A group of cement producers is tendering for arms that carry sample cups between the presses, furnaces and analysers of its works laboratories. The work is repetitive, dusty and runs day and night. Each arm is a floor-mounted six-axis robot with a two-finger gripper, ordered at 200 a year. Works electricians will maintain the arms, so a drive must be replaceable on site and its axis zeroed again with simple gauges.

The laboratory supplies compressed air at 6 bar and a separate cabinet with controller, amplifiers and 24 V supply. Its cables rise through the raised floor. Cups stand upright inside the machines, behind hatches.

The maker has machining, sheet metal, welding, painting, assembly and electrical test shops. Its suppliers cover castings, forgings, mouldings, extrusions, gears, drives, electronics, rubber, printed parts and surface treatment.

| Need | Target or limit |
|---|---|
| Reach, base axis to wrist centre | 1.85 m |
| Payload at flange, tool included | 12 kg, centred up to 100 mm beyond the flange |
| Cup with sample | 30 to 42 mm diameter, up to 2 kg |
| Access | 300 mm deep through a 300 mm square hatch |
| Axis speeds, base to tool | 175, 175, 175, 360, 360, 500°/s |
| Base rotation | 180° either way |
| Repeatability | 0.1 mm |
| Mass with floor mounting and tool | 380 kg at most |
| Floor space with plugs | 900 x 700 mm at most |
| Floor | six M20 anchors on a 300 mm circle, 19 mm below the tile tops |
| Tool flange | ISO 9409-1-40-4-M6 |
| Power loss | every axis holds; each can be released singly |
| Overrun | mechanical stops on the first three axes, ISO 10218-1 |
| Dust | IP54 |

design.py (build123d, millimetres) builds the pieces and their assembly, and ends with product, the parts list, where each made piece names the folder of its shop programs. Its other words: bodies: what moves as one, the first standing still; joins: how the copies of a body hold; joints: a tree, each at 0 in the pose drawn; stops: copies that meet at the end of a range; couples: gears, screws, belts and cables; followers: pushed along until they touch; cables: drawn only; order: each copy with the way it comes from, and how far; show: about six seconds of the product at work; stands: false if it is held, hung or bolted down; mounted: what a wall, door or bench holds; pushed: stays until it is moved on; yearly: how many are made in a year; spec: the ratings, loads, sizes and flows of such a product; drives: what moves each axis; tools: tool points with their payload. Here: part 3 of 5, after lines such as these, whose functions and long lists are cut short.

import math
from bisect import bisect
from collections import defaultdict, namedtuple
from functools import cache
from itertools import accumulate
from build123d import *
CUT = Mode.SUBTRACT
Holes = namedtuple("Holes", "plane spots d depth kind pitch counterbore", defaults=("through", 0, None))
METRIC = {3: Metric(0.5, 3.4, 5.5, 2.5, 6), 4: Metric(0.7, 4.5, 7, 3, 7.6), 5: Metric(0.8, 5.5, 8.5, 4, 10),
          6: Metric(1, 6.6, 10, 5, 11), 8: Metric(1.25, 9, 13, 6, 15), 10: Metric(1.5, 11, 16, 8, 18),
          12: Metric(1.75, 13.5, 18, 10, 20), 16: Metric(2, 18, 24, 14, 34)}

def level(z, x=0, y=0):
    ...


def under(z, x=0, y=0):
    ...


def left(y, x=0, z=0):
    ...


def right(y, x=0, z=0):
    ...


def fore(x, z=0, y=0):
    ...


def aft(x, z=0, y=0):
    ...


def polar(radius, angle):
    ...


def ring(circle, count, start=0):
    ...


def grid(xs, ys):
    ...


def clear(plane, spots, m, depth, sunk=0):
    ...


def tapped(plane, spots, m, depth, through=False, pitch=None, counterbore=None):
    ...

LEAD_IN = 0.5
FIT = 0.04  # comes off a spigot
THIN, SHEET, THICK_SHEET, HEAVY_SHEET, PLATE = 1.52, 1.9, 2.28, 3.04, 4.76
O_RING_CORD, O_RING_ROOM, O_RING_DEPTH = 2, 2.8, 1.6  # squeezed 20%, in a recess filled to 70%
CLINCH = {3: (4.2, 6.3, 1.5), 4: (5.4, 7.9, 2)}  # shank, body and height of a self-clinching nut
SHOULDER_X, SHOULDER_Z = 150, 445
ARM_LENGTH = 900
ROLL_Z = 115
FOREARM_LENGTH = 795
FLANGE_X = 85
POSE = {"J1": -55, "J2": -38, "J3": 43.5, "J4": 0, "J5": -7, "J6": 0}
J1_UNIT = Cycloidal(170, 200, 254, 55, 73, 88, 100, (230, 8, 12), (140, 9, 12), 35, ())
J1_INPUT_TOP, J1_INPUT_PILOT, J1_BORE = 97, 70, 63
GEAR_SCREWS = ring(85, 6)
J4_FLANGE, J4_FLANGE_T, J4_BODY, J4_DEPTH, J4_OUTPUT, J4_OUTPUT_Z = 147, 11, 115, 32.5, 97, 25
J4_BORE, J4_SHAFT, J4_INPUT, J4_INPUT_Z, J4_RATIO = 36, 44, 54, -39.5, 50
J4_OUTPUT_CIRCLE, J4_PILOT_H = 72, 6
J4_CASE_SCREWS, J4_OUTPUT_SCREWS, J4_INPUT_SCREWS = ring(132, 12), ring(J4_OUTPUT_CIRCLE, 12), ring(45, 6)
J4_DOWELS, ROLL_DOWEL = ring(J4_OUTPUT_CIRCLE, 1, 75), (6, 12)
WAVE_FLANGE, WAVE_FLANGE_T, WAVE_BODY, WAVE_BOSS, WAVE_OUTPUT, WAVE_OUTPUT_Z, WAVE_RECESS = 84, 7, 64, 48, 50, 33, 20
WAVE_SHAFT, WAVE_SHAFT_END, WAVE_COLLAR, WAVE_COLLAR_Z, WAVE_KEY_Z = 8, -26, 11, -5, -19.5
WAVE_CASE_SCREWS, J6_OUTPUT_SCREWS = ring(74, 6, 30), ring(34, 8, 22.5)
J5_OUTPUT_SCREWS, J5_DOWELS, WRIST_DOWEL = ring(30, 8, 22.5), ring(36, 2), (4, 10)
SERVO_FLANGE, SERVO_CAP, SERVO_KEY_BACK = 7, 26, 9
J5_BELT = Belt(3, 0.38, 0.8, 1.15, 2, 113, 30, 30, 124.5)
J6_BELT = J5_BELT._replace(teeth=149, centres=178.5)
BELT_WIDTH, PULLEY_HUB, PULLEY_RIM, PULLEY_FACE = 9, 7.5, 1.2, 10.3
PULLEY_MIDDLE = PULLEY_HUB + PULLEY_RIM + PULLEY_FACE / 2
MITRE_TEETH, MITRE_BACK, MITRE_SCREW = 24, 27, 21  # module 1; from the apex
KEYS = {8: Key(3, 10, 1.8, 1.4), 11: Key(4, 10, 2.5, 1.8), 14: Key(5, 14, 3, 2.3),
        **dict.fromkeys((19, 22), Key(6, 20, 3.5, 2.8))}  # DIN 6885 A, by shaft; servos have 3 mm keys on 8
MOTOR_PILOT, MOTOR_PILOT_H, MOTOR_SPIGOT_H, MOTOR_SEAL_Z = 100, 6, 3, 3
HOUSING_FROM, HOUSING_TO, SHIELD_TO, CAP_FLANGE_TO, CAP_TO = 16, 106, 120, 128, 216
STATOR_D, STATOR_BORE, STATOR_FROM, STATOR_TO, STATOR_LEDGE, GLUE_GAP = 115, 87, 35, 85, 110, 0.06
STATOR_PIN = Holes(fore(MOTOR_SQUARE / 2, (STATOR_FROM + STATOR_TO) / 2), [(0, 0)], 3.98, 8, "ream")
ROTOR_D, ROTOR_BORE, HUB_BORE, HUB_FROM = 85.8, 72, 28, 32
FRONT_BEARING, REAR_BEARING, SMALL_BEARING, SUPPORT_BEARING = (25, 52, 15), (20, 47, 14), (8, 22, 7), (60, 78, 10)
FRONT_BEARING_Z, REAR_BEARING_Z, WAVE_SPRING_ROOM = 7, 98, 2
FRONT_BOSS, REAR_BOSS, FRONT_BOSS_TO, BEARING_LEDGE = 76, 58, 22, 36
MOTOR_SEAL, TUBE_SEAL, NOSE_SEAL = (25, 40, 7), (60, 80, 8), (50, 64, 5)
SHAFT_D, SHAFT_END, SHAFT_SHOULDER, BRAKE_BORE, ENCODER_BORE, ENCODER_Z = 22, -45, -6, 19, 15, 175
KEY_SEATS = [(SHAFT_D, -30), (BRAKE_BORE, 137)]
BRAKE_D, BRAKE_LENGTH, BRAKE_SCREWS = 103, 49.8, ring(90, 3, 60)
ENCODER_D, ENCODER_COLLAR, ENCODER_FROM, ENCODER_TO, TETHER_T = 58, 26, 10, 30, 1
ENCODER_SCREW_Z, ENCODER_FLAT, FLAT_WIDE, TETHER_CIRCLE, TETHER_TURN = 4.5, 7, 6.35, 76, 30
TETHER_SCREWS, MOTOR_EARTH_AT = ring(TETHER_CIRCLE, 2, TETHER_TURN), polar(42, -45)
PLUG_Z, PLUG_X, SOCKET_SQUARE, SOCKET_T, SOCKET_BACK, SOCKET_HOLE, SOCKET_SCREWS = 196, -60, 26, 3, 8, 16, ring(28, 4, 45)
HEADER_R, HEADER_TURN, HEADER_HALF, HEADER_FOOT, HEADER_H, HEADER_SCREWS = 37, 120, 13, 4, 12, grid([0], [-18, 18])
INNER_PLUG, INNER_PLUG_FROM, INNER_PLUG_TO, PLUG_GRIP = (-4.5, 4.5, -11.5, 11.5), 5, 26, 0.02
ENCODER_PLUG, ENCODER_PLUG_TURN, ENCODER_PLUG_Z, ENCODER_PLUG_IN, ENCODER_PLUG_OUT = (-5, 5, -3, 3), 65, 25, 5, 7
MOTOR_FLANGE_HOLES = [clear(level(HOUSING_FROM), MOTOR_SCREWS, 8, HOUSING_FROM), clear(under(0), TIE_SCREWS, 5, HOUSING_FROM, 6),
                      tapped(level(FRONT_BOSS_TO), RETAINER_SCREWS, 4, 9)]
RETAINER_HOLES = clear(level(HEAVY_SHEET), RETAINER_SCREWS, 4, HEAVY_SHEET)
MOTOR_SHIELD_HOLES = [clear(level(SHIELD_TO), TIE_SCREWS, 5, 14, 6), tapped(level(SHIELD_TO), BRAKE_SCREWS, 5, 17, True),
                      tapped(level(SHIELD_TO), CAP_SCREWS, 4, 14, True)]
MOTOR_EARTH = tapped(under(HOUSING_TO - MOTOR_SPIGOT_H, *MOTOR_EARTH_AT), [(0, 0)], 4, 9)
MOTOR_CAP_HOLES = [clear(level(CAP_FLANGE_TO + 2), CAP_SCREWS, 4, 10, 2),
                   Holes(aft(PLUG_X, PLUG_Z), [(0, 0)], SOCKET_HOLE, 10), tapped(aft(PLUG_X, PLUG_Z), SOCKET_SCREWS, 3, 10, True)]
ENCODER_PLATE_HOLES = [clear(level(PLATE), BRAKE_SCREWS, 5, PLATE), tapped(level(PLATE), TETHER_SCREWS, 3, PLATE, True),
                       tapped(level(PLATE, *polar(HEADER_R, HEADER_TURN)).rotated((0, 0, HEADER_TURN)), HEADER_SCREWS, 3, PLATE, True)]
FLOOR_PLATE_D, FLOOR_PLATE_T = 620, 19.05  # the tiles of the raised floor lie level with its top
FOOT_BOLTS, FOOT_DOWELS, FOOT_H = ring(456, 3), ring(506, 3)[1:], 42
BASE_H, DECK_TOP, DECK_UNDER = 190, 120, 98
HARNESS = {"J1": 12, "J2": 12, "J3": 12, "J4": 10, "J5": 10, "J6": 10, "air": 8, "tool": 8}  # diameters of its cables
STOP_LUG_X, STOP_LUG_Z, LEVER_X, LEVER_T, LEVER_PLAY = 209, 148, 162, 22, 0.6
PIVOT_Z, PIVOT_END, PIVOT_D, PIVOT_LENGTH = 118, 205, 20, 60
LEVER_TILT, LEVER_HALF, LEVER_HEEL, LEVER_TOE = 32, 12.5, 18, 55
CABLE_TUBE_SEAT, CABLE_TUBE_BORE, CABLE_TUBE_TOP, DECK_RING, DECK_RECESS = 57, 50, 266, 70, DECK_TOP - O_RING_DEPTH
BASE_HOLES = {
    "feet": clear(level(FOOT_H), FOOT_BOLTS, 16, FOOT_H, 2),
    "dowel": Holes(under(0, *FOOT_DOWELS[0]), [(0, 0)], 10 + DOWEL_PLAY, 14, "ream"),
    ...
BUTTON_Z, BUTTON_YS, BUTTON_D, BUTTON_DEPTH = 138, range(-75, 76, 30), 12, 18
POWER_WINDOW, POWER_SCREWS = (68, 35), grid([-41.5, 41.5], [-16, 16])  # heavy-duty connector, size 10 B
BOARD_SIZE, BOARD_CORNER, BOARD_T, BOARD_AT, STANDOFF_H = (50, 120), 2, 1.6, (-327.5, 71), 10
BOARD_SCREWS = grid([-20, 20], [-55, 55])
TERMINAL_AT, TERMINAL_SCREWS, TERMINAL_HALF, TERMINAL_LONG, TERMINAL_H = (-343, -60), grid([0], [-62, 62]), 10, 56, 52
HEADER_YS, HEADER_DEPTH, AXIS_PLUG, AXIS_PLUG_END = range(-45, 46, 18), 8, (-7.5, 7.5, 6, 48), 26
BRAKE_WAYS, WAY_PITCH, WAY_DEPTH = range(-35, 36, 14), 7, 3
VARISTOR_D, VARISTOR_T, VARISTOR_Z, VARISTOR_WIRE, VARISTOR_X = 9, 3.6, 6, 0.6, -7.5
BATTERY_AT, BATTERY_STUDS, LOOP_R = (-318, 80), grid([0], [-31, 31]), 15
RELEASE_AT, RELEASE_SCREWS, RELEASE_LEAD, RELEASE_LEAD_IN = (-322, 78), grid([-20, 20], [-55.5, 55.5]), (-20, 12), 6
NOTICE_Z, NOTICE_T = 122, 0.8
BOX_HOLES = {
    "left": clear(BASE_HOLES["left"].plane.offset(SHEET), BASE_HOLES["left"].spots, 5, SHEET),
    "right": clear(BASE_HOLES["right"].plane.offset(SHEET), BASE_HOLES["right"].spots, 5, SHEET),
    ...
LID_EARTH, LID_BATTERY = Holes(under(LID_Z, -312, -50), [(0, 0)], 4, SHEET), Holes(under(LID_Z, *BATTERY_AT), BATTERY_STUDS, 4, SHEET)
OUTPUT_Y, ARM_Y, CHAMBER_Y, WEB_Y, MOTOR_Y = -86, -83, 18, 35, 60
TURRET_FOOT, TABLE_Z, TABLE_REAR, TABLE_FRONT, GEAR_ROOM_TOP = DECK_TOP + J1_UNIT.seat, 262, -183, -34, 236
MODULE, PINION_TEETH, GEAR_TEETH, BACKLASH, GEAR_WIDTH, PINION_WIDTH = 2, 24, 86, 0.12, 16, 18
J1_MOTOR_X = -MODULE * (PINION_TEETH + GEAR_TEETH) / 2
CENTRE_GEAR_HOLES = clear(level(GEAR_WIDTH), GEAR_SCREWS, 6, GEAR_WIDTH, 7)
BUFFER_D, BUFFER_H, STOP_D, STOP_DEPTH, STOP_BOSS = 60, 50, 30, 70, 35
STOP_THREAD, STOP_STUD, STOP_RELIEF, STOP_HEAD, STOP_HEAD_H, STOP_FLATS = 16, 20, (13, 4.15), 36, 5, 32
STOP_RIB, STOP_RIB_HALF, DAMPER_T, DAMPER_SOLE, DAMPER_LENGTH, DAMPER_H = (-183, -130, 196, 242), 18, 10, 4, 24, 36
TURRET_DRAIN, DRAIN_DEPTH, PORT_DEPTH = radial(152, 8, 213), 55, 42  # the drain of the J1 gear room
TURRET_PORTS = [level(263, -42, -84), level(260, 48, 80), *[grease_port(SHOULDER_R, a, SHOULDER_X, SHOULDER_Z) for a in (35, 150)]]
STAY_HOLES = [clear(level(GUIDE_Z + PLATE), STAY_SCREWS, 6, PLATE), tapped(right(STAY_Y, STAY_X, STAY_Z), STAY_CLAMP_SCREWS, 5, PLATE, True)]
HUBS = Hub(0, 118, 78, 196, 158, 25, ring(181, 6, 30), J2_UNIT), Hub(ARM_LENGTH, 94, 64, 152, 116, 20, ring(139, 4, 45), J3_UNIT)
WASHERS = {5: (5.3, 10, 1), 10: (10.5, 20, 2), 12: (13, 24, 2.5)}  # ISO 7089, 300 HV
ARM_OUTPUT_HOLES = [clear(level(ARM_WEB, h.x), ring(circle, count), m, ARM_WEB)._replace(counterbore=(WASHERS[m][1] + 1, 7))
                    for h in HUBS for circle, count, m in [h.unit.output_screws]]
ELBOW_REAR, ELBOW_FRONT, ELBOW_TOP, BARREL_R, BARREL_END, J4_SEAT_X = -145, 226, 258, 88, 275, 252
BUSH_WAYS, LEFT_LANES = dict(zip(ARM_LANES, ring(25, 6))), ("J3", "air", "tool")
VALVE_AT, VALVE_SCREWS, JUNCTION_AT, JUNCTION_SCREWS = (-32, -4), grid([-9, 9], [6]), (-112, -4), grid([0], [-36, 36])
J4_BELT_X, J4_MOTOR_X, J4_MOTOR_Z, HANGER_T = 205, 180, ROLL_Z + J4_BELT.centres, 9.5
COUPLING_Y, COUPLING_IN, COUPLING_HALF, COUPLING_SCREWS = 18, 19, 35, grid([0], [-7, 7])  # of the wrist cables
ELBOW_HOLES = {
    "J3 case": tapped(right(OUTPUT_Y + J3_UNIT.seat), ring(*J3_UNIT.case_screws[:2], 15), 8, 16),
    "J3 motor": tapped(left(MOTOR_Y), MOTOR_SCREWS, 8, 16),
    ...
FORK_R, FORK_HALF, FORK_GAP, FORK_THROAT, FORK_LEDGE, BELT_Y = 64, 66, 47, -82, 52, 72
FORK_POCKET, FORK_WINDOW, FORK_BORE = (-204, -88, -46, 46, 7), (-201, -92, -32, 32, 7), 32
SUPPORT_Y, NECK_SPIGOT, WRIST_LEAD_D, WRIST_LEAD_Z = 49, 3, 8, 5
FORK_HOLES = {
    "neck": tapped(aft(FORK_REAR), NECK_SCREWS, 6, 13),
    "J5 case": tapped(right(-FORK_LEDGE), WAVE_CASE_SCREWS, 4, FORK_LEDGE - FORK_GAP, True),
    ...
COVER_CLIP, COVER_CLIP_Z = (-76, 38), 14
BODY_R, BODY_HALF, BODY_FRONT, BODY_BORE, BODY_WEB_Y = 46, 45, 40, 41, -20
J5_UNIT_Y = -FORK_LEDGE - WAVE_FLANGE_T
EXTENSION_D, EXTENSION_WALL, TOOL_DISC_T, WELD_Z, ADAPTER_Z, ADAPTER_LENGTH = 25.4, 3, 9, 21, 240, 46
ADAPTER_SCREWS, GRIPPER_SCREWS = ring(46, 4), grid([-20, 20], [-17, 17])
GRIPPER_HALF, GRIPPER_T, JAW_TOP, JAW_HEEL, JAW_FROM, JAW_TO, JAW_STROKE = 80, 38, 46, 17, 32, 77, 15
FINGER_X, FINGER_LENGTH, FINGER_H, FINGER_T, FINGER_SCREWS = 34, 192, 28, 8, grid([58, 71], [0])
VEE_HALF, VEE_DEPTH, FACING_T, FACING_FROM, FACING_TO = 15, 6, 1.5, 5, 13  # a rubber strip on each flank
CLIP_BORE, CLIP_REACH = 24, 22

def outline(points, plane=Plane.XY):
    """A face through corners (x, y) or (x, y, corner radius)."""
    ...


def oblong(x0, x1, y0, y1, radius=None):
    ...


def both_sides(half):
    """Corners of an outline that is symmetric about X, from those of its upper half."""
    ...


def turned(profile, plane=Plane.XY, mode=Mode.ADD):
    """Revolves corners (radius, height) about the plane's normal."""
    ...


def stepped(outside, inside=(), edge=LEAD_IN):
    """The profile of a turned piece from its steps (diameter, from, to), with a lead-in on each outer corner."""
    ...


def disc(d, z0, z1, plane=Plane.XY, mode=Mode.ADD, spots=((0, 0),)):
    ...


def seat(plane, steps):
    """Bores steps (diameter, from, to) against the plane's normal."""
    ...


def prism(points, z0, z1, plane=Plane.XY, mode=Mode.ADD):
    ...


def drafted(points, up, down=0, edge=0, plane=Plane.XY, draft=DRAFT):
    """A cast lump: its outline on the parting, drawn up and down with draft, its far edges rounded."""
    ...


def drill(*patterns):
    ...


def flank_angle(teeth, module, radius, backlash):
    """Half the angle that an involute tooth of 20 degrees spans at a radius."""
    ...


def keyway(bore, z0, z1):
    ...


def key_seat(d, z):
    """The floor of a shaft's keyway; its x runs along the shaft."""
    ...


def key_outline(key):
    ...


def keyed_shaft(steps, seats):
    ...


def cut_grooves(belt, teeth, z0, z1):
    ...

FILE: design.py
@cache
def make_pad_facing():
    with BuildPart() as facing:
        prism(oblong(FACING_FROM, FACING_TO, -FINGER_H / 2, FINGER_H / 2, 1), 0, FACING_T)
    return facing.part


# ---------------------------------------------------------------- bought units


def hexagon(across, z0, z1, mode=Mode.ADD):
    prism(ring(across / math.cos(math.pi / 6), 6), z0, z1, mode=mode)


def round_part(outside, inside=(), holes=(), edge=LEAD_IN):
    with BuildPart() as part:
        turned(stepped(outside, inside, edge))
        drill(*holes)
    return part.part


def plain_ring(bore, outside, width, edge=0):
    return round_part([(outside, 0, width)], [(bore, 0, width)], edge=edge)


def carrier_steps(unit, gap):
    """The output carrier with its two lobed discs between the main bearings."""
    return [(unit.output + 2 * gap, 20 * gap, 24 - gap), (unit.body - 12 + 2 * gap, 24 - gap, unit.length - 18 + gap),
            (unit.output + 2 * gap, unit.length - 18 + gap, unit.length)]


def eccentric_steps(unit, top):
    """The input shaft with the roller bearings of its eccentrics."""
    return [(unit.shaft, 26.3, 36.1), (unit.shaft + 12, 36.1, 65.9), (unit.shaft, 65.9, top)]


def output_threads(unit):
    return tapped(under(0), ring(*unit.output_screws[:2]), unit.output_screws[2], 24, True)


@cache
def make_cycloidal_case(unit):
    circle, count, m = unit.case_screws
    steps = [(unit.body - FIT, 6, unit.flange_from), (unit.flange, unit.flange_from, unit.seat), (unit.body - FIT, unit.seat, unit.length)]
    return round_part(steps, carrier_steps(unit, 0.3), [clear(level(unit.seat), ring(circle, count, 180 / count), m, unit.seat - unit.flange_from)])


@cache
def make_cycloidal_output(unit):
    bore = [(J1_BORE if unit is J1_UNIT else 20, 0, 26), (unit.shaft + 0.6, 26, 36), (unit.shaft + 12.6, 36, 66),
            (unit.shaft + 0.6, 66, unit.length)]
    with BuildPart() as output:
        turned(stepped([(d - FIT, z0, z1) for d, z0, z1 in carrier_steps(unit, 0)], bore))
        if unit is not J1_UNIT:
            disc(22, 2, 20)  # sealing cap
        drill(output_threads(unit), *[Holes(under(0), [spot], 10, 12) for spot in unit.dowels])
    return output.part


J1_INPUT_THREADS = tapped(level(J1_INPUT_TOP), GEAR_SCREWS, 6, 14, True)
J4_OUTPUT_THREADS = tapped(level(J4_OUTPUT_Z), J4_OUTPUT_SCREWS, 5, 7.5, True)
J4_INPUT_THREADS = tapped(under(J4_INPUT_Z), J4_INPUT_SCREWS, 4, 4.5, True)
J5_OUTPUT_THREADS = tapped(level(WAVE_OUTPUT_Z), J5_OUTPUT_SCREWS, 5, 11, True)
J6_OUTPUT_THREADS = tapped(level(WAVE_OUTPUT_Z), J6_OUTPUT_SCREWS, 3, 8, True)
J4_DOWEL_HOLES = Holes(level(J4_OUTPUT_Z), J4_DOWELS, ROLL_DOWEL[0], ROLL_DOWEL[1] / 2)
J5_DOWEL_HOLES = Holes(level(WAVE_OUTPUT_Z), J5_DOWELS, WRIST_DOWEL[0], WRIST_DOWEL[1] / 2)
JAW_THREADS = tapped(level(JAW_TOP), FINGER_SCREWS, 4, 9, True)


@cache
def make_j1_reducer_input():
    steps = [*eccentric_steps(J1_UNIT, J1_INPUT_TOP), (J1_INPUT_PILOT - FIT, J1_INPUT_TOP, J1_INPUT_TOP + 5)]
    return round_part(steps, [(J1_BORE, 26.3, J1_INPUT_TOP + 5)], [J1_INPUT_THREADS])


@cache
def make_cycloidal_input(unit):
    top = MOTOR_Y - OUTPUT_Y + SHAFT_SHOULDER - 2
    with BuildPart() as shaft:
        turned(stepped(eccentric_steps(unit, top)))
        seat(level(top), [(SHAFT_D, 0, -40)])
        keyway(SHAFT_D, top - 38, top)
    return shaft.part


@cache
def make_j4_reducer_case():
    steps = [(J4_BODY - FIT, -J4_DEPTH, 0), (J4_FLANGE, 0, J4_FLANGE_T), (J4_BODY, J4_FLANGE_T, J4_OUTPUT_Z - J4_PILOT_H)]
    bore = [(J4_SHAFT + 0.9, -J4_DEPTH, 2), (J4_OUTPUT + 0.9, 2, J4_OUTPUT_Z - J4_PILOT_H)]
    return round_part(steps, bore, [clear(level(J4_FLANGE_T), J4_CASE_SCREWS, 5, J4_FLANGE_T)])


@cache
def make_j4_reducer_output():
    return round_part([(J4_OUTPUT - FIT, 2.3, J4_OUTPUT_Z)], [(J4_SHAFT + 0.9, 2.3, J4_OUTPUT_Z)], [J4_OUTPUT_THREADS, J4_DOWEL_HOLES])


@cache
def make_j4_reducer_input():
    steps = [(J4_INPUT - FIT, J4_INPUT_Z, -J4_DEPTH - 0.4), (J4_SHAFT, -J4_DEPTH - 0.4, J4_OUTPUT_Z + 1)]
    return round_part(steps, [(J4_BORE, J4_INPUT_Z, J4_OUTPUT_Z + 1)], [J4_INPUT_THREADS])


@cache
def make_wrist_reducer_case():
    steps = [(WAVE_BOSS - FIT, -4, 0), (WAVE_FLANGE, 0, WAVE_FLANGE_T), (WAVE_BODY - FIT, WAVE_FLANGE_T, WAVE_OUTPUT_Z - 3)]
    bore = [(WAVE_COLLAR + 0.4, -4, 1), (42, 1, 14), (WAVE_OUTPUT + 0.5, 14, WAVE_OUTPUT_Z - 3)]
    return round_part(steps, bore, [clear(level(WAVE_FLANGE_T), WAVE_CASE_SCREWS, 4, WAVE_FLANGE_T)])


def wave_output(*holes):
    with BuildPart() as output:
        turned(stepped([(WAVE_OUTPUT - FIT, 14.3, WAVE_OUTPUT_Z)]))
        seat(level(WAVE_OUTPUT_Z), [(WAVE_RECESS, 0, -3)])
        drill(*holes)
    return output.part


@cache
def make_j5_reducer_output():
    return wave_output(J5_OUTPUT_THREADS, J5_DOWEL_HOLES)


@cache
def make_wrist_reducer_output():
    return wave_output(J6_OUTPUT_THREADS)


@cache
def make_wrist_reducer_input():
    steps = [(WAVE_SHAFT, WAVE_SHAFT_END, WAVE_COLLAR_Z), (WAVE_COLLAR, WAVE_COLLAR_Z, 1.3), (41.4, 1.3, 14)]  # shaft and wave generator
    return keyed_shaft(steps, [(WAVE_SHAFT, WAVE_KEY_Z)])


@cache
def make_servo_case(servo):
    half, body = servo.square / 2, servo.length - SERVO_CAP
    corners = ring(servo.circle, 4, 45)
    with BuildPart() as case:
        prism(oblong(-half, half, -half, half, 3), 0, body)
        disc(METRIC[servo.screw].head + 9, SERVO_FLANGE, body, mode=CUT, spots=ring(servo.circle + 7, 4, 45))
        disc(servo.pilot - FIT, -3, 0)
        turned(stepped([(servo.square - 16, body - 2, servo.length)], edge=1))  # brake and encoder
        prism(oblong(-7, 7, 0, half), body + 4, servo.length - 4)  # socket and plug of the hybrid cable
        disc(servo.shaft + 0.4, -3, 10, mode=CUT)
        disc(half + 0.6, 10, body - 10, mode=CUT)
        drill(clear(level(SERVO_FLANGE), corners, servo.screw, SERVO_FLANGE))
    return case.part


def servo_key(servo):
    return servo.shaft, SERVO_KEY_BACK - servo.shaft_length


@cache
def make_servo_rotor(servo):
    steps = [(servo.shaft, -servo.shaft_length, 10.3), (servo.square / 2, 10.3, servo.length - SERVO_CAP - 10.3)]
    return keyed_shaft(steps, [servo_key(servo)])


def set_screw_thread(z, bore, hub):
    """A quarter turn from the keyway."""
    return tapped(left(hub / 2, 0, z), [(0, 0)], 4, (hub - bore) / 2 + 1, True)


def pulley_thread(bore):
    return set_screw_thread(PULLEY_HUB / 2, bore, bore + 12)


@cache
def make_pulley(belt, bore, flanges):
    teeth_d = belt.driver * belt.pitch / math.pi - 2 * belt.land
    z0, z1 = PULLEY_HUB + PULLEY_RIM, PULLEY_HUB + PULLEY_RIM + PULLEY_FACE
    steps = [(bore + 12, 0, PULLEY_HUB), (teeth_d + 4, PULLEY_HUB, z0), (teeth_d, z0, z1), (teeth_d + 4, z1, z1 + PULLEY_RIM)][:2 + flanges]
    with BuildPart() as pulley:
        turned(stepped(steps, [(bore, 0, steps[-1][2])], 0.3))
        cut_grooves(belt, belt.driver, z0, z1)
        keyway(bore, 0, steps[-1][2])
        drill(pulley_thread(bore))
    return pulley.part


def belt_run(belt):
    """Pitch radii, the slant of the runs and their length."""
    r1, r2 = (n * belt.pitch / (2 * math.pi) for n in (belt.driver, belt.driven))
    slant = math.asin((r1 - r2) / belt.centres)
    return r1, r2, slant, belt.centres * math.cos(slant)


def belt_point(belt, s, h):
    """The point s along the loop, clockwise from the top of the driver, and h outside the pitch line."""
    r1, r2, a, run = belt_run(belt)
    wrap = r2 * (math.pi - 2 * a)
    if s < run:
        return (r1 + h) * math.sin(a) + s * math.cos(a), (r1 + h) * math.cos(a) - s * math.sin(a)
    if (s := s - run) < wrap:
        return belt.centres + (r2 + h) * math.sin(a + s / r2), (r2 + h) * math.cos(a + s / r2)
    if (s := s - wrap) < run:
        return belt.centres + (r2 + h) * math.sin(a) - s * math.cos(a), -(r2 + h) * math.cos(a) - s * math.sin(a)
    t = a - math.pi / 2 - (s - run) / r1
    return (r1 + h) * math.cos(t), (r1 + h) * math.sin(t)


def belt_phases(belt):
    """The angles at which a groove of the driver and of the driven pulley takes a tooth."""
    r1, r2, a, run = belt_run(belt)
    return [math.degrees(math.pi / 2 - a + s / r) for s, r in ((belt.pitch / 2, r1), (run - belt.pitch / 2, r2))]


@cache
def make_belt(belt):
    r1, r2, a, _ = belt_run(belt)
    tooth = [(u * belt.groove, -belt.land - h * belt.tooth + 0.04) for u, h in ((-0.47, 0), (-0.15, 1), (0.15, 1), (0.47, 0))]
    inside = [belt_point(belt, (k + 0.5) * belt.pitch + u, h) for k in range(belt.teeth) for u, h in tooth]
    r1, r2 = r1 + belt.back, r2 + belt.back
    (x1, y1), (x2, y2) = (r1 * math.sin(a), r1 * math.cos(a)), (belt.centres + r2 * math.sin(a), r2 * math.cos(a))
    with BuildPart() as loop:
        with BuildLine() as back:
            Line((x1, y1), (x2, y2))
            ThreePointArc((x2, y2), (belt.centres + r2, 0), (x2, -y2))
            Line((x2, -y2), (x1, -y1))
            ThreePointArc((x1, -y1), (-r1, 0), (x1, y1))
        extrude(Pos(0, 0, -BELT_WIDTH / 2) * Face(back.wire(), [Wire.make_polygon(inside)]), BELT_WIDTH, (0, 0, 1))
    return loop.part


MITRE_THREAD = set_screw_thread(MITRE_SCREW, WAVE_SHAFT, 20)


@cache
def make_mitre_gear():
    """Straight bevel teeth of module 1, the apex at the origin."""
    cone = MITRE_TEETH / math.sqrt(2)
    flank = [(math.tan(math.pi / 4 + math.atan(h / cone)), flank_angle(2 * cone, 1, cone + h, 0.05) * math.sqrt(2)) for h in (-1.25, -0.5, 0.2, 1)]
    tooth = [(r, -a) for r, a in flank] + flank[::-1]
    with BuildPart() as gear:
        loft([outline([polar(r * z, a + 360 * k / MITRE_TEETH) for k in range(MITRE_TEETH) for r, a in tooth], level(z)) for z in (7, 14)], True)
        turned([(0, 9.4), (7.4, 9.4), (9.4, 7.4), (13.4, 10.6), (10.5, 13.5), (0, 13.5)], mode=Mode.INTERSECT)
        disc(20, 13.5, MITRE_BACK)
        disc(WAVE_SHAFT, 0, MITRE_BACK, mode=CUT)
        keyway(WAVE_SHAFT, 0, MITRE_BACK)
        drill(MITRE_THREAD)
    return gear.part


@cache
def make_stator():
    z0, z1 = STATOR_FROM - 6.5, STATOR_TO + 6.5
    outside = [(108, z0, STATOR_FROM), (STATOR_D, STATOR_FROM, STATOR_TO), (108, STATOR_TO, z1)]
    with BuildPart() as stator:
        turned(stepped(outside, [(90, z0, STATOR_FROM), (STATOR_BORE, STATOR_FROM, STATOR_TO), (90, STATOR_TO, z1)]))
        prism(oblong(STATOR_D / 2 - 2, STATOR_D, -2, 2), STATOR_FROM, STATOR_TO, mode=CUT)  # keyway for the housing's pin
    return stator.part


@cache
def make_magnet_rotor():
    return plain_ring(ROTOR_BORE, ROTOR_D, STATOR_TO - STATOR_FROM, LEAD_IN)


@cache
def make_brake_body():
    with BuildPart() as body:
        disc(BRAKE_D, 0, 7)  # friction flange
        disc(BRAKE_D - 1, 14.1, 20.2)  # armature
        disc(BRAKE_D, 20.2, BRAKE_LENGTH)  # coil and springs
        disc(9, 7, 15, spots=BRAKE_SCREWS)
        disc(31, 0, BRAKE_LENGTH, mode=CUT)
        drill(Holes(level(BRAKE_LENGTH), BRAKE_SCREWS, 5.3, BRAKE_LENGTH))
    return body.part


@cache
def make_brake_disc():
    with BuildPart() as rotor:
        turned(stepped([(79, 7.15, 13.95), (30, 13.95, 27)], [(BRAKE_BORE, 7.15, 27)]))
        keyway(BRAKE_BORE, 7, 27)
    return rotor.part


ENCODER_THREAD = set_screw_thread(ENCODER_SCREW_Z, ENCODER_BORE, ENCODER_COLLAR)
TETHER_HOLES = clear(level(TETHER_T), TETHER_SCREWS, 3, TETHER_T)
ENCODER_SEAT = SHIELD_TO + BRAKE_LENGTH + PLATE
ENCODER_SOCKET = Plane(Rot(0, 0, ENCODER_PLUG_TURN) * fore(ENCODER_D / 2, ENCODER_PLUG_Z).location)


@cache
def make_encoder_hub():
    steps = [(ENCODER_COLLAR, 0, ENCODER_FROM - 1), (20, ENCODER_FROM - 1, ENCODER_TO - 1)]
    return round_part(steps, [(ENCODER_BORE, 0, ENCODER_TO - 1)], [ENCODER_THREAD])


@cache
def make_encoder_body():
    """It rides on its hub in its own bearings, which keep the reading gap; the leaf tether only stops it turning."""
    leg, toe = ENCODER_D / 2 + 3, TETHER_CIRCLE / 2 + 4
    half = [(0, toe), (TETHER_T, toe), (TETHER_T, leg + TETHER_T), (ENCODER_FROM + TETHER_T, leg + TETHER_T)]
    with BuildPart() as body:
        prism(both_sides([(ENCODER_FROM, leg), (0, leg), *half]), -5, 5, Plane((0, 0, 0), (0, 0, 1), polar(1, TETHER_TURN + 90)))
        turned(stepped([(ENCODER_D, ENCODER_FROM, ENCODER_TO)], edge=1))
        disc(20.1, 0, ENCODER_TO, mode=CUT)
        prism(oblong(*ENCODER_PLUG, 1), -ENCODER_PLUG_IN, 0, ENCODER_SOCKET, CUT)
        drill(TETHER_HOLES)
    return body.part


@cache
def make_bearing(size, outer):
    bore, outside, width = size
    race = bore + 0.32 * (outside - bore)
    return plain_ring(race + 0.1, outside, width, 0.3) if outer else plain_ring(bore, race, width, 0.3)


@cache
def make_lip_seal(size):
    r0, r1, width = size[0] / 2, size[1] / 2, size[2]
    with BuildPart() as seal:
        turned([(r0 + 1, 0), (r1, 0), (r1, width), (r1 - 1.5, width), (r1 - 1.5, 1.5), (r0 + 2.5, 1.5), (r0 + 2.5, width - 1),
                (r0, width - 1), (r0, width - 2)])
    return seal.part


@cache
def make_o_ring(bore):
    with BuildPart() as o_ring:
        Torus((bore + O_RING_CORD) / 2, O_RING_CORD / 2)
    return o_ring.part


@cache
def make_wave_spring():
    """Three waves, drawn a tenth into the bearing and into the shield."""
    strip = 0.5
    swing = (WAVE_SPRING_ROOM + 0.2 - strip) / 2
    rims = [Edge.make_spline([Vector(*polar(r, a), swing - 0.1 + polar(swing, 3 * a)[0]) for a in range(0, 360, 20)], periodic=True)
            for r in (20, 23.2)]
    with BuildPart() as spring:
        add(Solid.extrude(Face.make_surface_from_curves(*rims), (0, 0, strip)))
    return spring.part


@cache
def make_key(shaft):
    with BuildPart() as key:
        extrude(key_outline(KEYS[shaft]), KEYS[shaft].width)
    return key.part


@cache
def make_screw(m, length):
    tip = 0.75 * METRIC[m].pitch
    with BuildPart() as screw:
        head = METRIC[m].head / 2
        turned([(0, -length), (m / 2 - tip, -length), (m / 2, tip - length), (m / 2, 0), (head, 0), (head, 0.9 * m), (head - 0.1 * m, m), (0, m)])
        hexagon(METRIC[m].key, 0.45 * m, m, CUT)
    return screw.part


@cache
def make_headless_screw(d, length, key):
    with BuildPart() as screw:
        turned(stepped([(d, -length, 0)]))
        hexagon(key, -length / 2, 0, CUT)
    return screw.part


@cache
def make_nut(d, across, height):
    with BuildPart() as nut:
        hexagon(across, 0, height)
        disc(d, 0, height, mode=CUT)
    return nut.part


@cache
def make_washer(bore, outside, thickness):
    return plain_ring(bore, outside, thickness)


@cache
def make_dowel(d, length):
    return round_part([(d, 0, length)])


PULL_THREAD = tapped(level(PIVOT_LENGTH), [(0, 0)], 10, 18)


@cache
def make_lever_pin():
    return round_part([(PIVOT_D, 0, PIVOT_LENGTH)], holes=[PULL_THREAD])


@cache
def make_buffer():
    return plain_ring(STOP_D - 1, BUFFER_D, BUFFER_H, 1)


@cache
def make_stop_damper():
    inner, outer = STOP_RIB_HALF, STOP_RIB_HALF + DAMPER_T
    with BuildPart() as damper:
        prism(both_sides([(0, inner, 2), (DAMPER_H, inner), (DAMPER_H, outer, 2), (-DAMPER_SOLE, outer, 3)]), 0, DAMPER_LENGTH)
    return damper.part


@cache
def make_bung(hole, ways=(), side=1):
    """Rubber, a little over its hole's size, with a lip that springs out behind the wall."""
    r = hole / 2
    with BuildPart() as bung:
        turned([(0, -17), (r - 1, -17), (r + 1.5, -13.2), (r + 0.4, -13.2), (r + 0.4, 0), (r + 4, 0), (r + 4, 3, 2), (0, 3)])
        for name in ways:
            u, v = BUSH_WAYS[name]
            disc(HARNESS[name], -17, 3, mode=CUT, spots=[(u, side * v)])
    return bung.part


@cache
def make_neck_bush():
    r = FORK_BORE / 2
    barbs = [corner for z in (-16, -12, -8, -4) for corner in ((r, z), (r + 1.2, z + 3))]
    with BuildPart() as bush:
        turned([(0, -16), *barbs, (r, 0), (r + 4, 0), (r + 4, 3, 2), (0, 3)])
        disc(WRIST_LEAD_D, -16, 3, mode=CUT, spots=grid([0], [-WRIST_LEAD_Z, WRIST_LEAD_Z]))
    return bush.part


@cache
def make_tube_grommet():
    r = CABLE_TUBE_BORE / 2
    barbs = [corner for z in (-12, -8, -4) for corner in ((r, z), (r + 0.4, z + 3))]
    with BuildPart() as grommet:
        turned([(r - 3, -12), *barbs, (r, 0), (r + 4, 0), (r + 4, 4, 2), (r - 3, 4, 4)])
    return grommet.part


MOTOR_SOCKET_HOLES = clear(level(SOCKET_T), SOCKET_SCREWS, 3, SOCKET_T)
HEADER_HOLES = clear(level(HEADER_FOOT), HEADER_SCREWS, 3, HEADER_FOOT)


@cache
def make_motor_socket():
    half = SOCKET_SQUARE / 2
    with BuildPart() as socket:
        turned(stepped([(SOCKET_HOLE - 0.2, -SOCKET_BACK, 0), (17, 0, 18)]))
        prism(oblong(-half, half, -half, half, 3), 0, SOCKET_T)  # with its flat gasket
        drill(MOTOR_SOCKET_HOLES)
    return socket.part


def plug_section(socket, radius):
    """A latching plug is drawn a little into the socket that grips it."""
    return oblong(*[edge + side * PLUG_GRIP for edge, side in zip(socket, (-1, 1, -1, 1))], radius)


@cache
def make_motor_header():
    foot = HEADER_SCREWS[-1][1] + 4
    with BuildPart() as header:
        prism(oblong(-6, 6, -foot, foot, 2), 0, HEADER_FOOT)
        prism(oblong(-6, 6, -HEADER_HALF, HEADER_HALF), HEADER_FOOT, HEADER_H)
        prism(oblong(*INNER_PLUG, 1), INNER_PLUG_FROM, HEADER_H, mode=CUT)
        drill(HEADER_HOLES)
    return header.part


@cache
def make_inner_plug():
    with BuildPart() as plug:
        prism(plug_section(INNER_PLUG, 1), INNER_PLUG_FROM, INNER_PLUG_TO)
    return plug.part


@cache
def make_encoder_plug():
    with BuildPart() as plug:
        prism(plug_section(ENCODER_PLUG, 1), -ENCODER_PLUG_IN, ENCODER_PLUG_OUT)
    return plug.part


PLUG_KNEE, PLUG_LEG = 32, 42


@cache
def make_motor_plug():
    with BuildPart() as plug:
        turned(stepped([(22, 8, 21), (20, 21, PLUG_KNEE + 11)], edge=1))
        turned(stepped([(17, 0, 30), (19, 30, PLUG_LEG)]), right(0, 0, PLUG_KNEE))
        disc(17, 8, 18, mode=CUT)
    return plug.part


COUPLING_THREADS = tapped(level(0), COUPLING_SCREWS, 4, 9, True)


@cache
def make_wrist_coupling():
    with BuildPart() as coupling:
        prism(oblong(-COUPLING_Y - 13, COUPLING_Y + 13, -COUPLING_IN - 13, 0, 3), -12, 12, right(0))
        for x in (-COUPLING_Y, COUPLING_Y):
            turned(stepped([(17, -COUPLING_HALF, -26), (21, -26, 26), (17, 26, COUPLING_HALF)], edge=1), right(0, x, -COUPLING_IN))
        drill(COUPLING_THREADS)
    return coupling.part

LUG_T, LUG_END, LUG_WIRE_Z = 0.8, 12, 2.3


@cache
def make_earth_lug():
    with BuildPart() as lug:
        disc(8, 0, LUG_T)
        prism(oblong(0, 9, -1.8, 1.8), 0, LUG_T)
        disc(4.5, 7, LUG_END, fore(0, LUG_WIRE_Z))
        disc(4.3, 0, LUG_T, mode=CUT)
    return lug.part


@cache
def make_clinch_nut(m):
    shank, body, height = CLINCH[m]
    return round_part([(shank, -0.9, 0), (body, 0, height)], [(m, -0.9, height)], edge=0)


@cache
def make_earth_stud():
    return round_part([(4, 0, 8)], edge=0)


CLIP_HOLE = clear(level(2), [(0, 0)], 4, 2)


@cache
def make_hose_clip():
    with BuildPart() as clip:
        prism(oblong(-6, CLIP_REACH, -6, 6), 0, 2)
        loop = right(0, CLIP_REACH, CLIP_BORE / 2 + 2.1)
        disc(CLIP_BORE + 4, -6, 6, loop)
        disc(CLIP_BORE, -6, 6, loop, CUT)
        drill(CLIP_HOLE)
    return clip.part


POWER_SOCKET_HOLES = clear(level(4), POWER_SCREWS, 4, 4)
TERMINAL_HOLES = clear(level(5), TERMINAL_SCREWS, 4, 5)
BATTERY_HOLES = clear(level(2), BATTERY_STUDS, 4, 2)
RELEASE_HOLES = clear(level(4), RELEASE_SCREWS, 4, 4)
VALVE_HOLES = clear(level(22), VALVE_SCREWS, 4, 22)
JUNCTION_HOLES = clear(level(5), JUNCTION_SCREWS, 4, 5)
BOARD_HOLES = Holes(level(BOARD_T), BOARD_SCREWS, 3.2, BOARD_T)
GRIPPER_HOLES = clear(level(GRIPPER_T), GRIPPER_SCREWS, 5, GRIPPER_T, 7)


@cache
def make_power_socket():
    with BuildPart() as socket:
        prism(oblong(-46.5, 46.5, -21.5, 21.5, 4), 0, 4)
        prism(oblong(-36.5, 36.5, -21.5, 21.5, 4), 4, 28)
        prism(oblong(-33, 33, -17, 17, 3), -14, 0)
        prism(oblong(-32, 32, -17, 17, 3), 14, 28, mode=CUT)
        drill(POWER_SOCKET_HOLES)
    return socket.part


@cache
def make_power_plug():
    with BuildPart() as plug:
        add(drafted(oblong(-36.5, 36.5, -21.5, 21.5, 9), 56, 0, 4, level(28), 3))
        prism(oblong(-32, 32, -17, 17, 3), 14, 28)
        hexagon(29, 84, 90)
        turned(stepped([(28, 88, 108)], edge=2))
    return plug.part


@cache
def make_round_socket():
    with BuildPart() as socket:
        turned(stepped([(20, -12, 0), (23, 0, 20)]))
        hexagon(26, 0, 5)
    return socket.part


@cache
def make_round_plug():
    with BuildPart() as plug:
        turned(stepped([(28, 8, 30), (25, 30, 62), (21, 62, 76)], edge=1))
        disc(23, 8, 20, mode=CUT)
    return plug.part


@cache
def make_air_bulkhead():
    with BuildPart() as fitting:
        turned(stepped([(20, -14, 0), (16, 0, 20)]))
        hexagon(24, 0, 6)
        disc(HARNESS["air"], -14, 20, mode=CUT)
    return fitting.part


@cache
def make_release_button():
    with BuildPart() as button:
        turned(stepped([(10, -BUTTON_DEPTH, -12), (BUTTON_D, -12, 0), (14, 0, 1.5), (9, 1.5, 1.8)]))
    return button.part


@cache
def make_terminal_block():
    foot = TERMINAL_SCREWS[-1][1] + 6
    with BuildPart() as block:
        prism(oblong(-TERMINAL_HALF, TERMINAL_HALF, -foot, foot, 2), 0, 5)
        prism(oblong(-TERMINAL_HALF, TERMINAL_HALF, -TERMINAL_LONG, TERMINAL_LONG), 5, TERMINAL_H)
        for y in HEADER_YS:
            prism(oblong(*AXIS_PLUG, 2), -HEADER_DEPTH, 0, fore(TERMINAL_HALF, 0, y), CUT)
        for d, rows in ((3, [0, 6]), (VARISTOR_WIRE, [VARISTOR_X])):  # the varistors' clamps are drawn shut
            disc(d, TERMINAL_H - WAY_DEPTH, TERMINAL_H, mode=CUT, spots=grid(rows, [WAY_PITCH * (k - 7.5) for k in range(16)]))
        drill(TERMINAL_HOLES)
    return block.part


@cache
def make_varistor():
    with BuildPart() as varistor:
        turned(stepped([(VARISTOR_D, -VARISTOR_T / 2, VARISTOR_T / 2)]), fore(0, VARISTOR_Z))
        disc(VARISTOR_WIRE, -WAY_DEPTH, VARISTOR_Z, spots=ring(WAY_PITCH, 2, 90))
    return varistor.part


@cache
def make_axis_plug():
    with BuildPart() as plug:
        prism(plug_section(AXIS_PLUG, 2), TERMINAL_HALF - HEADER_DEPTH, AXIS_PLUG_END)
    return plug.part


@cache
def make_battery():
    with BuildPart() as pack:
        prism(oblong(-15, 15, -37, 37, 3), 0, 2)
        prism([(-15, 2), (15, 2), (15, 31, 13), (-15, 31, 13)], -24, 24, right(0))
        drill(BATTERY_HOLES)
    return pack.part


@cache
def make_release_battery():
    with BuildPart() as pack:
        prism(oblong(-31, 31, -61, 61, 4), 0, 4)  # with its flat gasket
        prism(oblong(-31, 31, -50, 50, 4), 4, 38)
        disc(10, -RELEASE_LEAD_IN, 0, spots=[RELEASE_LEAD])
        drill(RELEASE_HOLES)
    return pack.part


@cache
def make_release_notice():
    with BuildPart() as notice:
        prism(oblong(-90, 90, -7, 7, 2), 0, NOTICE_T)
    return notice.part


@cache
def make_measurement_board():
    with BuildPart() as board:
        with BuildSketch():
            RectangleRounded(*BOARD_SIZE, BOARD_CORNER)
        extrude(amount=BOARD_T)
        drill(BOARD_HOLES)
    return board.part


@cache
def make_valve():
    with BuildPart() as valve:
        prism(oblong(-17, 17, -28, 40, 1), 0, 22)
        prism(oblong(-14, 14, -62, -28, 2), 0.5, 22)  # coil
        prism(oblong(-11, 11, -58, -32, 2), 22, 44)  # its plug
        disc(13, 17, 31, fore(0, 11), spots=grid([-3, 15], [0]))
        disc(13, 17, 31, aft(0, 11), spots=[(-26, 0)])
        disc(10, 17, 27, aft(0, 11), spots=grid([-8, 10], [0]))  # silencers
        drill(VALVE_HOLES)
    return valve.part


@cache
def make_junction_box():
    with BuildPart() as box:
        prism(oblong(-18, 18, -42, 42, 4), 0, 5)
        add(drafted(oblong(-18, 18, -30, 30, 5), 21, 0, 2, level(5)))
        disc(12, 26, 36, spots=grid([0], [-18, 0, 18]))
        drill(JUNCTION_HOLES)
    return box.part


JAW_SECTION = [(-9, 24), (9, 24), (9, 30), (7, 30), (7, GRIPPER_T + 0.2), (-7, GRIPPER_T + 0.2), (-7, 30), (-9, 30)]


@cache
def make_gripper_body():
    guide = [(y + math.copysign(0.05, y), z + math.copysign(0.05, z - 27)) for y, z in JAW_SECTION]
    with BuildPart() as body:
        side = [(-46, 0, 4), (46, 0, 4), (GRIPPER_HALF, 20, 4), (GRIPPER_HALF, GRIPPER_T), (-GRIPPER_HALF, GRIPPER_T), (-GRIPPER_HALF, 20, 4)]
        prism(side, -24, 24, right(0))
        for plane in (fore(0), aft(0)):
            prism(guide, JAW_HEEL - JAW_STROKE, JAW_TO, plane, CUT)
        seat(under(0), [(12, 0, -4)])
        disc(11, 24, 36, left(0, 0, 14), spots=grid([-9, 9], [0]))  # air fittings
        drill(GRIPPER_HOLES)
    return body.part


@cache
def make_gripper_jaw():
    with BuildPart() as jaw:
        prism(JAW_SECTION, JAW_HEEL, JAW_TO, fore(0))
        prism(oblong(JAW_FROM, JAW_TO, -11, 11), GRIPPER_T + 0.2, JAW_TOP)
        drill(JAW_THREADS)
    return jaw.part



TURRET = Pos(0, 0, FLOOR_PLATE_T)
BASE = TURRET * Rot(0, 0, -POSE["J1"])
SHOULDER = TURRET * Pos(SHOULDER_X, 0, SHOULDER_Z) * Rot(0, POSE["J2"], 0)
ARM = SHOULDER * Plane((0, ARM_Y, 0), (0, 0, 1), (0, -1, 0)).location
ELBOW = SHOULDER * Pos(0, 0, ARM_LENGTH) * Rot(0, POSE["J3"], 0)
J4_SEAT = ELBOW * fore(J4_SEAT_X, ROLL_Z).location
FOREARM = J4_SEAT * Pos(0, 0, J4_OUTPUT_Z) * Rot(0, 0, POSE["J4"])
FORK = ELBOW * Pos(FOREARM_LENGTH, 0, ROLL_Z) * Rot(POSE["J4"], 0, 0)
WRIST = FORK * Rot(0, POSE["J5"], 0)
J6_SEAT = WRIST * fore(BODY_FRONT).location
TOOL = WRIST * fore(FLANGE_X).location * Rot(0, 0, POSE["J6"])
GRIPPER = TOOL * Pos(0, 0, ADAPTER_Z + ADAPTER_LENGTH)
FLIP = Rot(180, 0, 0)
X, Y, Z, DOWN = (1, 0, 0), (0, 1, 0), (0, 0, 1), (0, 0, -1)

J1_SEAT = TURRET * Pos(0, 0, DECK_TOP)
J2_SEAT = TURRET * left(OUTPUT_Y, SHOULDER_X, SHOULDER_Z).location
J3_SEAT = ELBOW * left(OUTPUT_Y).location * Rot(0, 0, 90)
J5_SEAT = FORK * left(J5_UNIT_Y).location
MOTORS = {"J1": TURRET * Pos(J1_MOTOR_X, 0, TABLE_Z) * Rot(0, 0, 180), "J2": J2_SEAT * Pos(0, 0, MOTOR_Y - OUTPUT_Y),
          "J3": J3_SEAT * Pos(0, 0, MOTOR_Y - OUTPUT_Y), "J4": ELBOW * fore(J4_MOTOR_X, J4_MOTOR_Z).location * FLIP,
          "J5": FORK * left(-FORK_LEDGE, -J5_BELT.centres).location * Rot(0, 0, 180), "J6": FORK * right(FORK_LEDGE, -J6_BELT.centres).location}
COVERS = [FORK * FORK_HOLES[side + " cover"].plane.location for side in ("right", "left")]
CLIPS = [ELBOW * ELBOW_HOLES["clip"].plane.location * Rot(0, 0, 110), COVERS[1] * Pos(*COVER_CLIP, COVER_CLIP_Z) * Rot(0, 0, 90)]
SOCKETS = {axis: MOTORS[axis] * aft(PLUG_X, PLUG_Z).location for axis in ("J1", "J2", "J3")}
RELIEF, STAY = BASE * BASE_HOLES["relief"].plane.location, TURRET * STAY_HOLES[1].plane.location
LUGS = {name: BASE * holes.plane.location * Rot(0, 0, turn)
        for name, holes, turn in (("Base", BASE_HOLES["earth"], 180), ("Connector box", BOX_HOLES["earth"], 180), ("Box lid", LID_EARTH, 90))}
MOTOR_LUG = MOTOR_EARTH.plane.location * Rot(0, 0, -42)
LEVER = BASE * fore(LEVER_X, PIVOT_Z).location

# ---------------------------------------------------------------- the copies, in their order of assembly

PLACES, BODIES, JOINS = defaultdict(list), defaultdict(list, base=[]), []


def at(frame, *point):
    return [round(v, 3) for v in (frame * Pos(*point or (0, 0, 0))).position]


def toward(frame, *way):
    return [round(v, 6) for v in ((frame * Pos(*way or (0, 0, 1))).position - frame.position).normalized()]


def copy(name, body, place):
    PLACES[name].append(place)
    BODIES[body].append(last(name))
    return last(name)


def last(name):
    return f"{name}-{len(PLACES[name])}"


def join(a, b, kind):
    JOINS.append([last(a), last(b), kind])


def step(copies, frame, travel):
    """The copies come along the frame's z, from above it or, with a negative travel, from below."""
    return [{"put": copies, "from": toward(frame, 0, 0, travel), "travel": abs(travel)}]


def put(name, body, place, travel=40):
    return step([copy(name, body, place)], place, travel)


def group(name, steps, frame, travel):
    return [{"group": name, "steps": steps}, *step(["@" + name], frame, travel)]


def heads(frame, holes):
    return [frame * holes.plane.location * Pos(x, y, -holes.counterbore[1] if holes.counterbore else 0) for x, y in holes.spots]


def screws(m, length, body, frame, holes):
    places = heads(frame, holes)
    return step([copy(f"Screw M{m}x{length}", body, place) for place in places], places[0], length + holes.depth + 5)


def screws_from_beside(m, length, body, frame, holes):
    """Each comes toward the frame's z from outside, then down into its hole."""
    return [{"put": [copy(f"Screw M{m}x{length}", body, place)], "path": [[40 * v for v in toward(place)], [60 * v for v in toward(frame, x, y, 0)]]}
            for place, (x, y) in zip(heads(frame, holes), holes.spots)]


def set_screw(body, frame, thread):
    return put("Set screw", body, frame * thread.plane.location, 12)


def bearing(name, outer, inner, place, travel):
    return step([copy(name + " outer", outer, place), copy(name + " inner", inner, place)], place, travel)


def pulley_place(frame, x, phase, hub_out=False):
    """A pulley in the frame of its belt."""
    return frame * Pos(x, 0, 0) * Rot(0, 0, phase) * (FLIP if hub_out else Pos()) * Pos(0, 0, -PULLEY_MIDDLE)


def pulley(name, bore, body, place, travel=40):
    return put(name, body, place, travel) + set_screw(body, place, pulley_thread(bore))


def clocked(frame, hub):
    """The frame of a shaft, turned until its key lies in the hub's keyway."""
    return frame * Rot(0, 0, Vector(toward(frame, 1, 0, 0)).get_signed_angle(Vector(toward(hub, 1, 0, 0)), Vector(toward(frame))))


def put_key(body, frame, d, z, travel=15):
    return put("Key" if KEYS[d].width == 6 else "Key {0}x{0}".format(KEYS[d].width), body, frame * key_seat(d, z).location, travel)


def belt_on(name, frame, shaft, wheel):
    """The belt is hung between the flanges of the loose driven pulley. As that slides onto its key, the loop slides over the open
    end of the motor's one-flanged pulley; the motor is then drawn back in its slots."""
    loop = put("Wrist pulley", shaft, wheel) + [{"put": [copy(name, "forearm", frame)], "in_place": "wound"}]
    return group(name + " and pulley", loop, wheel, -40) + set_screw(shaft, wheel, pulley_thread(WAVE_SHAFT))


def end_stop(body, frame, name="stop"):
    pin = put("Stop pin", body, frame) + put("Buffer", body, frame, -STOP_DEPTH - STOP_STUD - BUFFER_H)
    join("Buffer", "Stop pin", "press")
    return group(f"{body} {name}", pin, frame, STOP_DEPTH + STOP_STUD + 10)


def o_ring(bore, body, frame, travel=40):
    """In its recess under the frame's z = 0."""
    return put(f"O-ring {bore}", body, frame * Pos(0, 0, -O_RING_DEPTH / 2), travel)


def pressed(name, into, body, places, travel):
    copies = [copy(name, body, place) for place in places]
    JOINS.extend([one, last(into), "press"] for one in copies)
    return step(copies, places[0], travel)


def far_ends(frame, holes):
    return [place * Pos(0, 0, -holes.depth) for place in heads(frame, holes)]


def clinch_nuts(m, into, body, frame, holes):
    return pressed(f"Clinch nut M{m}", into, body, [place * FLIP for place in far_ends(frame, holes)], 10)


def earth_point(name, holes):
    """A clinched stud with the lug of an earth wire; the coat is masked round it."""
    steps = pressed("Earth stud", name, "base", far_ends(BASE, holes), -15) + put("Earth lug", "base", LUGS[name], 15)
    return steps + put("Nut M4", "base", LUGS[name] * Pos(0, 0, LUG_T), 15)


def lined(name, lining, height, body, frame, holes, travel=50):
    """A saddle over the two halves of its liner."""
    halves = [copy(lining, body, frame * Pos(0, 0, height / 2) * turn) for turn in (Pos(), FLIP)]
    steps = step(halves[:1], frame, travel) + step(halves[1:], frame, travel) + put(name, body, frame, travel)
    return steps + screws(5, 10, body, frame, holes._replace(depth=travel))


def grease_plugs(body, frame, planes):
    return [s for plane in planes for s in put("Grease plug", body, frame * plane.offset(-3).location, 20)]


def main_motor(axis, body):
    frame, rotor = MOTORS[axis], axis + " rotor"
    plate = frame * Pos(0, 0, SHIELD_TO + BRAKE_LENGTH)
    encoder, hub, retainer = frame * Pos(0, 0, ENCODER_SEAT), frame * Pos(0, 0, ENCODER_Z) * Rot(0, 0, -90), frame * Pos(0, 0, FRONT_BOSS_TO)
    shaft = put("Motor shaft", rotor, frame) + put("Rotor hub", rotor, frame, 170) + put("Magnet rotor", rotor, frame * Pos(0, 0, STATOR_FROM), 170)
    shaft += bearing("Rear bearing", body, rotor, frame * Pos(0, 0, REAR_BEARING_Z), 100)
    front = put("Motor flange", body, frame) + bearing("Front bearing", body, rotor, frame * Pos(0, 0, FRONT_BEARING_Z), 30)
    front += put("Bearing retainer", body, retainer) + screws(4, 10, body, retainer, RETAINER_HOLES)
    steps = put("Motor housing", body, frame) + put("Stator", body, frame, 90)
    steps += pressed("Stator pin", "Motor housing", body, far_ends(frame, STATOR_PIN), 20) + group(axis + " motor flange", front, frame, -40)
    steps += screws(5, 20, body, frame, MOTOR_FLANGE_HOLES[1]) + group(axis + " motor shaft", shaft, frame, 160)
    steps += put("Motor seal", body, frame * Pos(0, 0, MOTOR_SEAL_Z) * FLIP, 60)
    steps += put("Wave spring", body, frame * Pos(0, 0, REAR_BEARING_Z + REAR_BEARING[2]), 100)
    shield = put("Motor shield", body, frame) + put("Earth lug", body, frame * MOTOR_LUG) + put("Screw M4x8", body, frame * MOTOR_LUG * Pos(0, 0, LUG_T))
    steps += group(axis + " motor shield", shield, frame, 110) + screws(5, 16, body, frame, MOTOR_SHIELD_HOLES[0])
    for d, z in KEY_SEATS:
        steps += put_key(rotor, frame, d, z, 70)
    steps += step([copy("Brake body", body, frame * Pos(0, 0, SHIELD_TO)), copy("Brake disc", rotor, frame * Pos(0, 0, SHIELD_TO))], frame, 80)
    steps += put("Encoder plate", body, plate) + screws(5, 65, body, plate, ENCODER_PLATE_HOLES[0])
    steps += step([copy("Encoder body", body, encoder), copy("Encoder hub", rotor, hub)], frame, 40)
    steps += set_screw(rotor, hub, ENCODER_THREAD) + screws(3, 5, body, encoder, TETHER_HOLES)
    # The socket is screwed to the loose cap; the two plugs on its leads go in while the cap is held over the motor.
    header = plate * ENCODER_PLATE_HOLES[2].plane.location
    cap = put("Motor cap", body, frame) + put("Motor socket", body, SOCKETS[axis]) + screws(3, 10, body, SOCKETS[axis], MOTOR_SOCKET_HOLES)
    steps += put("Motor header", body, header) + screws(3, 8, body, header, HEADER_HOLES)
    steps += pressed("Inner plug", "Motor header", body, [header], 30)
    steps += pressed("Encoder plug", "Encoder body", body, [encoder * ENCODER_SOCKET.location], 30)
    steps += group(axis + " motor cap", cap, frame, 100) + screws(4, 16, body, frame, MOTOR_CAP_HOLES[0]) + o_ring(MOTOR_PILOT, body, frame, -60)
    for a, b, kind in (("Rotor hub", "Motor shaft", "press"), ("Magnet rotor", "Rotor hub", "glue"), ("Stator", "Motor housing", "press"),
                       ("Front bearing inner", "Motor shaft", "press"), ("Rear bearing inner", "Motor shaft", "press"),
                       ("Front bearing outer", "Motor flange", "press"), ("Motor seal", "Motor flange", "press")):
        join(a, b, kind)
    return steps


def cycloidal(axis, unit, body, moves, frame, output, phase=0):
    circle, count, m = unit.case_screws
    parts = [copy(axis + " reducer case", body, frame), copy(axis + " reducer output", moves, output),
             copy(axis + " reducer input", axis + (" input" if phase else " rotor"), frame * Rot(0, 0, phase))]
    holes = clear(under(unit.flange_from), ring(circle, count, 180 / count), m, unit.seat - unit.flange_from)
    fixing = screws(m, 30 if m == 8 else 35, body, frame, holes)
    for x, y in unit.dowels:
        fixing += pressed("Hub dowel", axis + " reducer output", moves, [output * Pos(x, y, -12)], -30)
    return o_ring(unit.body, body, frame * under(unit.seat).location, 60), step(parts, frame, -150), fixing


def screws_on_washers(m, length, body, frame, holes):
    places = heads(frame, holes)
    washers = step([copy(f"Hub washer M{m}", body, place) for place in places], places[0], 90)
    return washers + screws(m, length, body, frame, holes._replace(plane=holes.plane.offset(WASHERS[m][2])))


def hub_screws(k):
    return screws_on_washers(HUBS[k].unit.output_screws[2], 45, "lower arm", ARM, ARM_OUTPUT_HOLES[k])


def pedestal():
    half_tooth = 180 / GEAR_TEETH
    gear = J1_SEAT * Pos(0, 0, J1_INPUT_TOP) * Rot(0, 0, half_tooth)
    case_seal, unit, case_screws = cycloidal("J1", J1_UNIT, "turret", "base", J1_SEAT, BASE * Pos(0, 0, DECK_TOP), half_tooth)
    unit += put("Centre gear", "J1 input", gear) + screws(6, 20, "J1 input", gear, CENTRE_GEAR_HOLES)
    turret = put("Turret", "turret", TURRET) + put("Tube seal", "turret", TURRET * Pos(0, 0, GEAR_ROOM_TOP + TUBE_SEAL[2]) * FLIP, 60)
    turret += case_seal + group("J1 reducer", unit, TURRET, -60) + case_screws + grease_plugs("turret", TURRET, [*TURRET_PORTS, TURRET_DRAIN])
    turret += step([copy("Stop damper", "turret", TURRET * Plane((STOP_RIB[0], 0, STOP_RIB[2]), Z, X).location)], TURRET, -30)
    steps = put("Base", "base", BASE) + put("Cable tube", "base", BASE, 100)
    steps += step([copy("Stop lever", "stop lever", LEVER * Rot(0, 0, -LEVER_TILT))], BASE, 50)
    steps += pressed("Lever pin", "Base", "base", [LEVER * Pos(0, 0, PIVOT_END - PIVOT_LENGTH - LEVER_X)], 60)
    steps += o_ring(DECK_RING, "base", BASE * Pos(0, 0, DECK_TOP), 160)
    steps += group("turret", turret, TURRET, 160) + screws(12, 40, "base", BASE, BASE_HOLES["output"])
    for end in (level(CABLE_TUBE_TOP), under(DECK_UNDER)):
        steps += pressed("Tube grommet", "Cable tube", "base", [BASE * end.location], 20)
    floor = put("Floor plate", "base", BASE)
    floor += pressed("Foot dowel", "Floor plate", "base", [BASE * Pos(x, y, -12) for x, y in FOOT_DOWELS], 40)
    floor += group("pedestal", steps, BASE, 40) + step([copy("Foot washer", "base", p) for p in heads(BASE, BASE_HOLES["feet"])], BASE, 40)
    for a, b in (("Tube seal", "Turret"), ("Cable tube", "Base")):
        join(a, b, "press")
    join("Stop damper", "Turret", "glue")
    return floor + screws(16, 60, "base", BASE * Pos(0, 0, 3), BASE_HOLES["feet"])
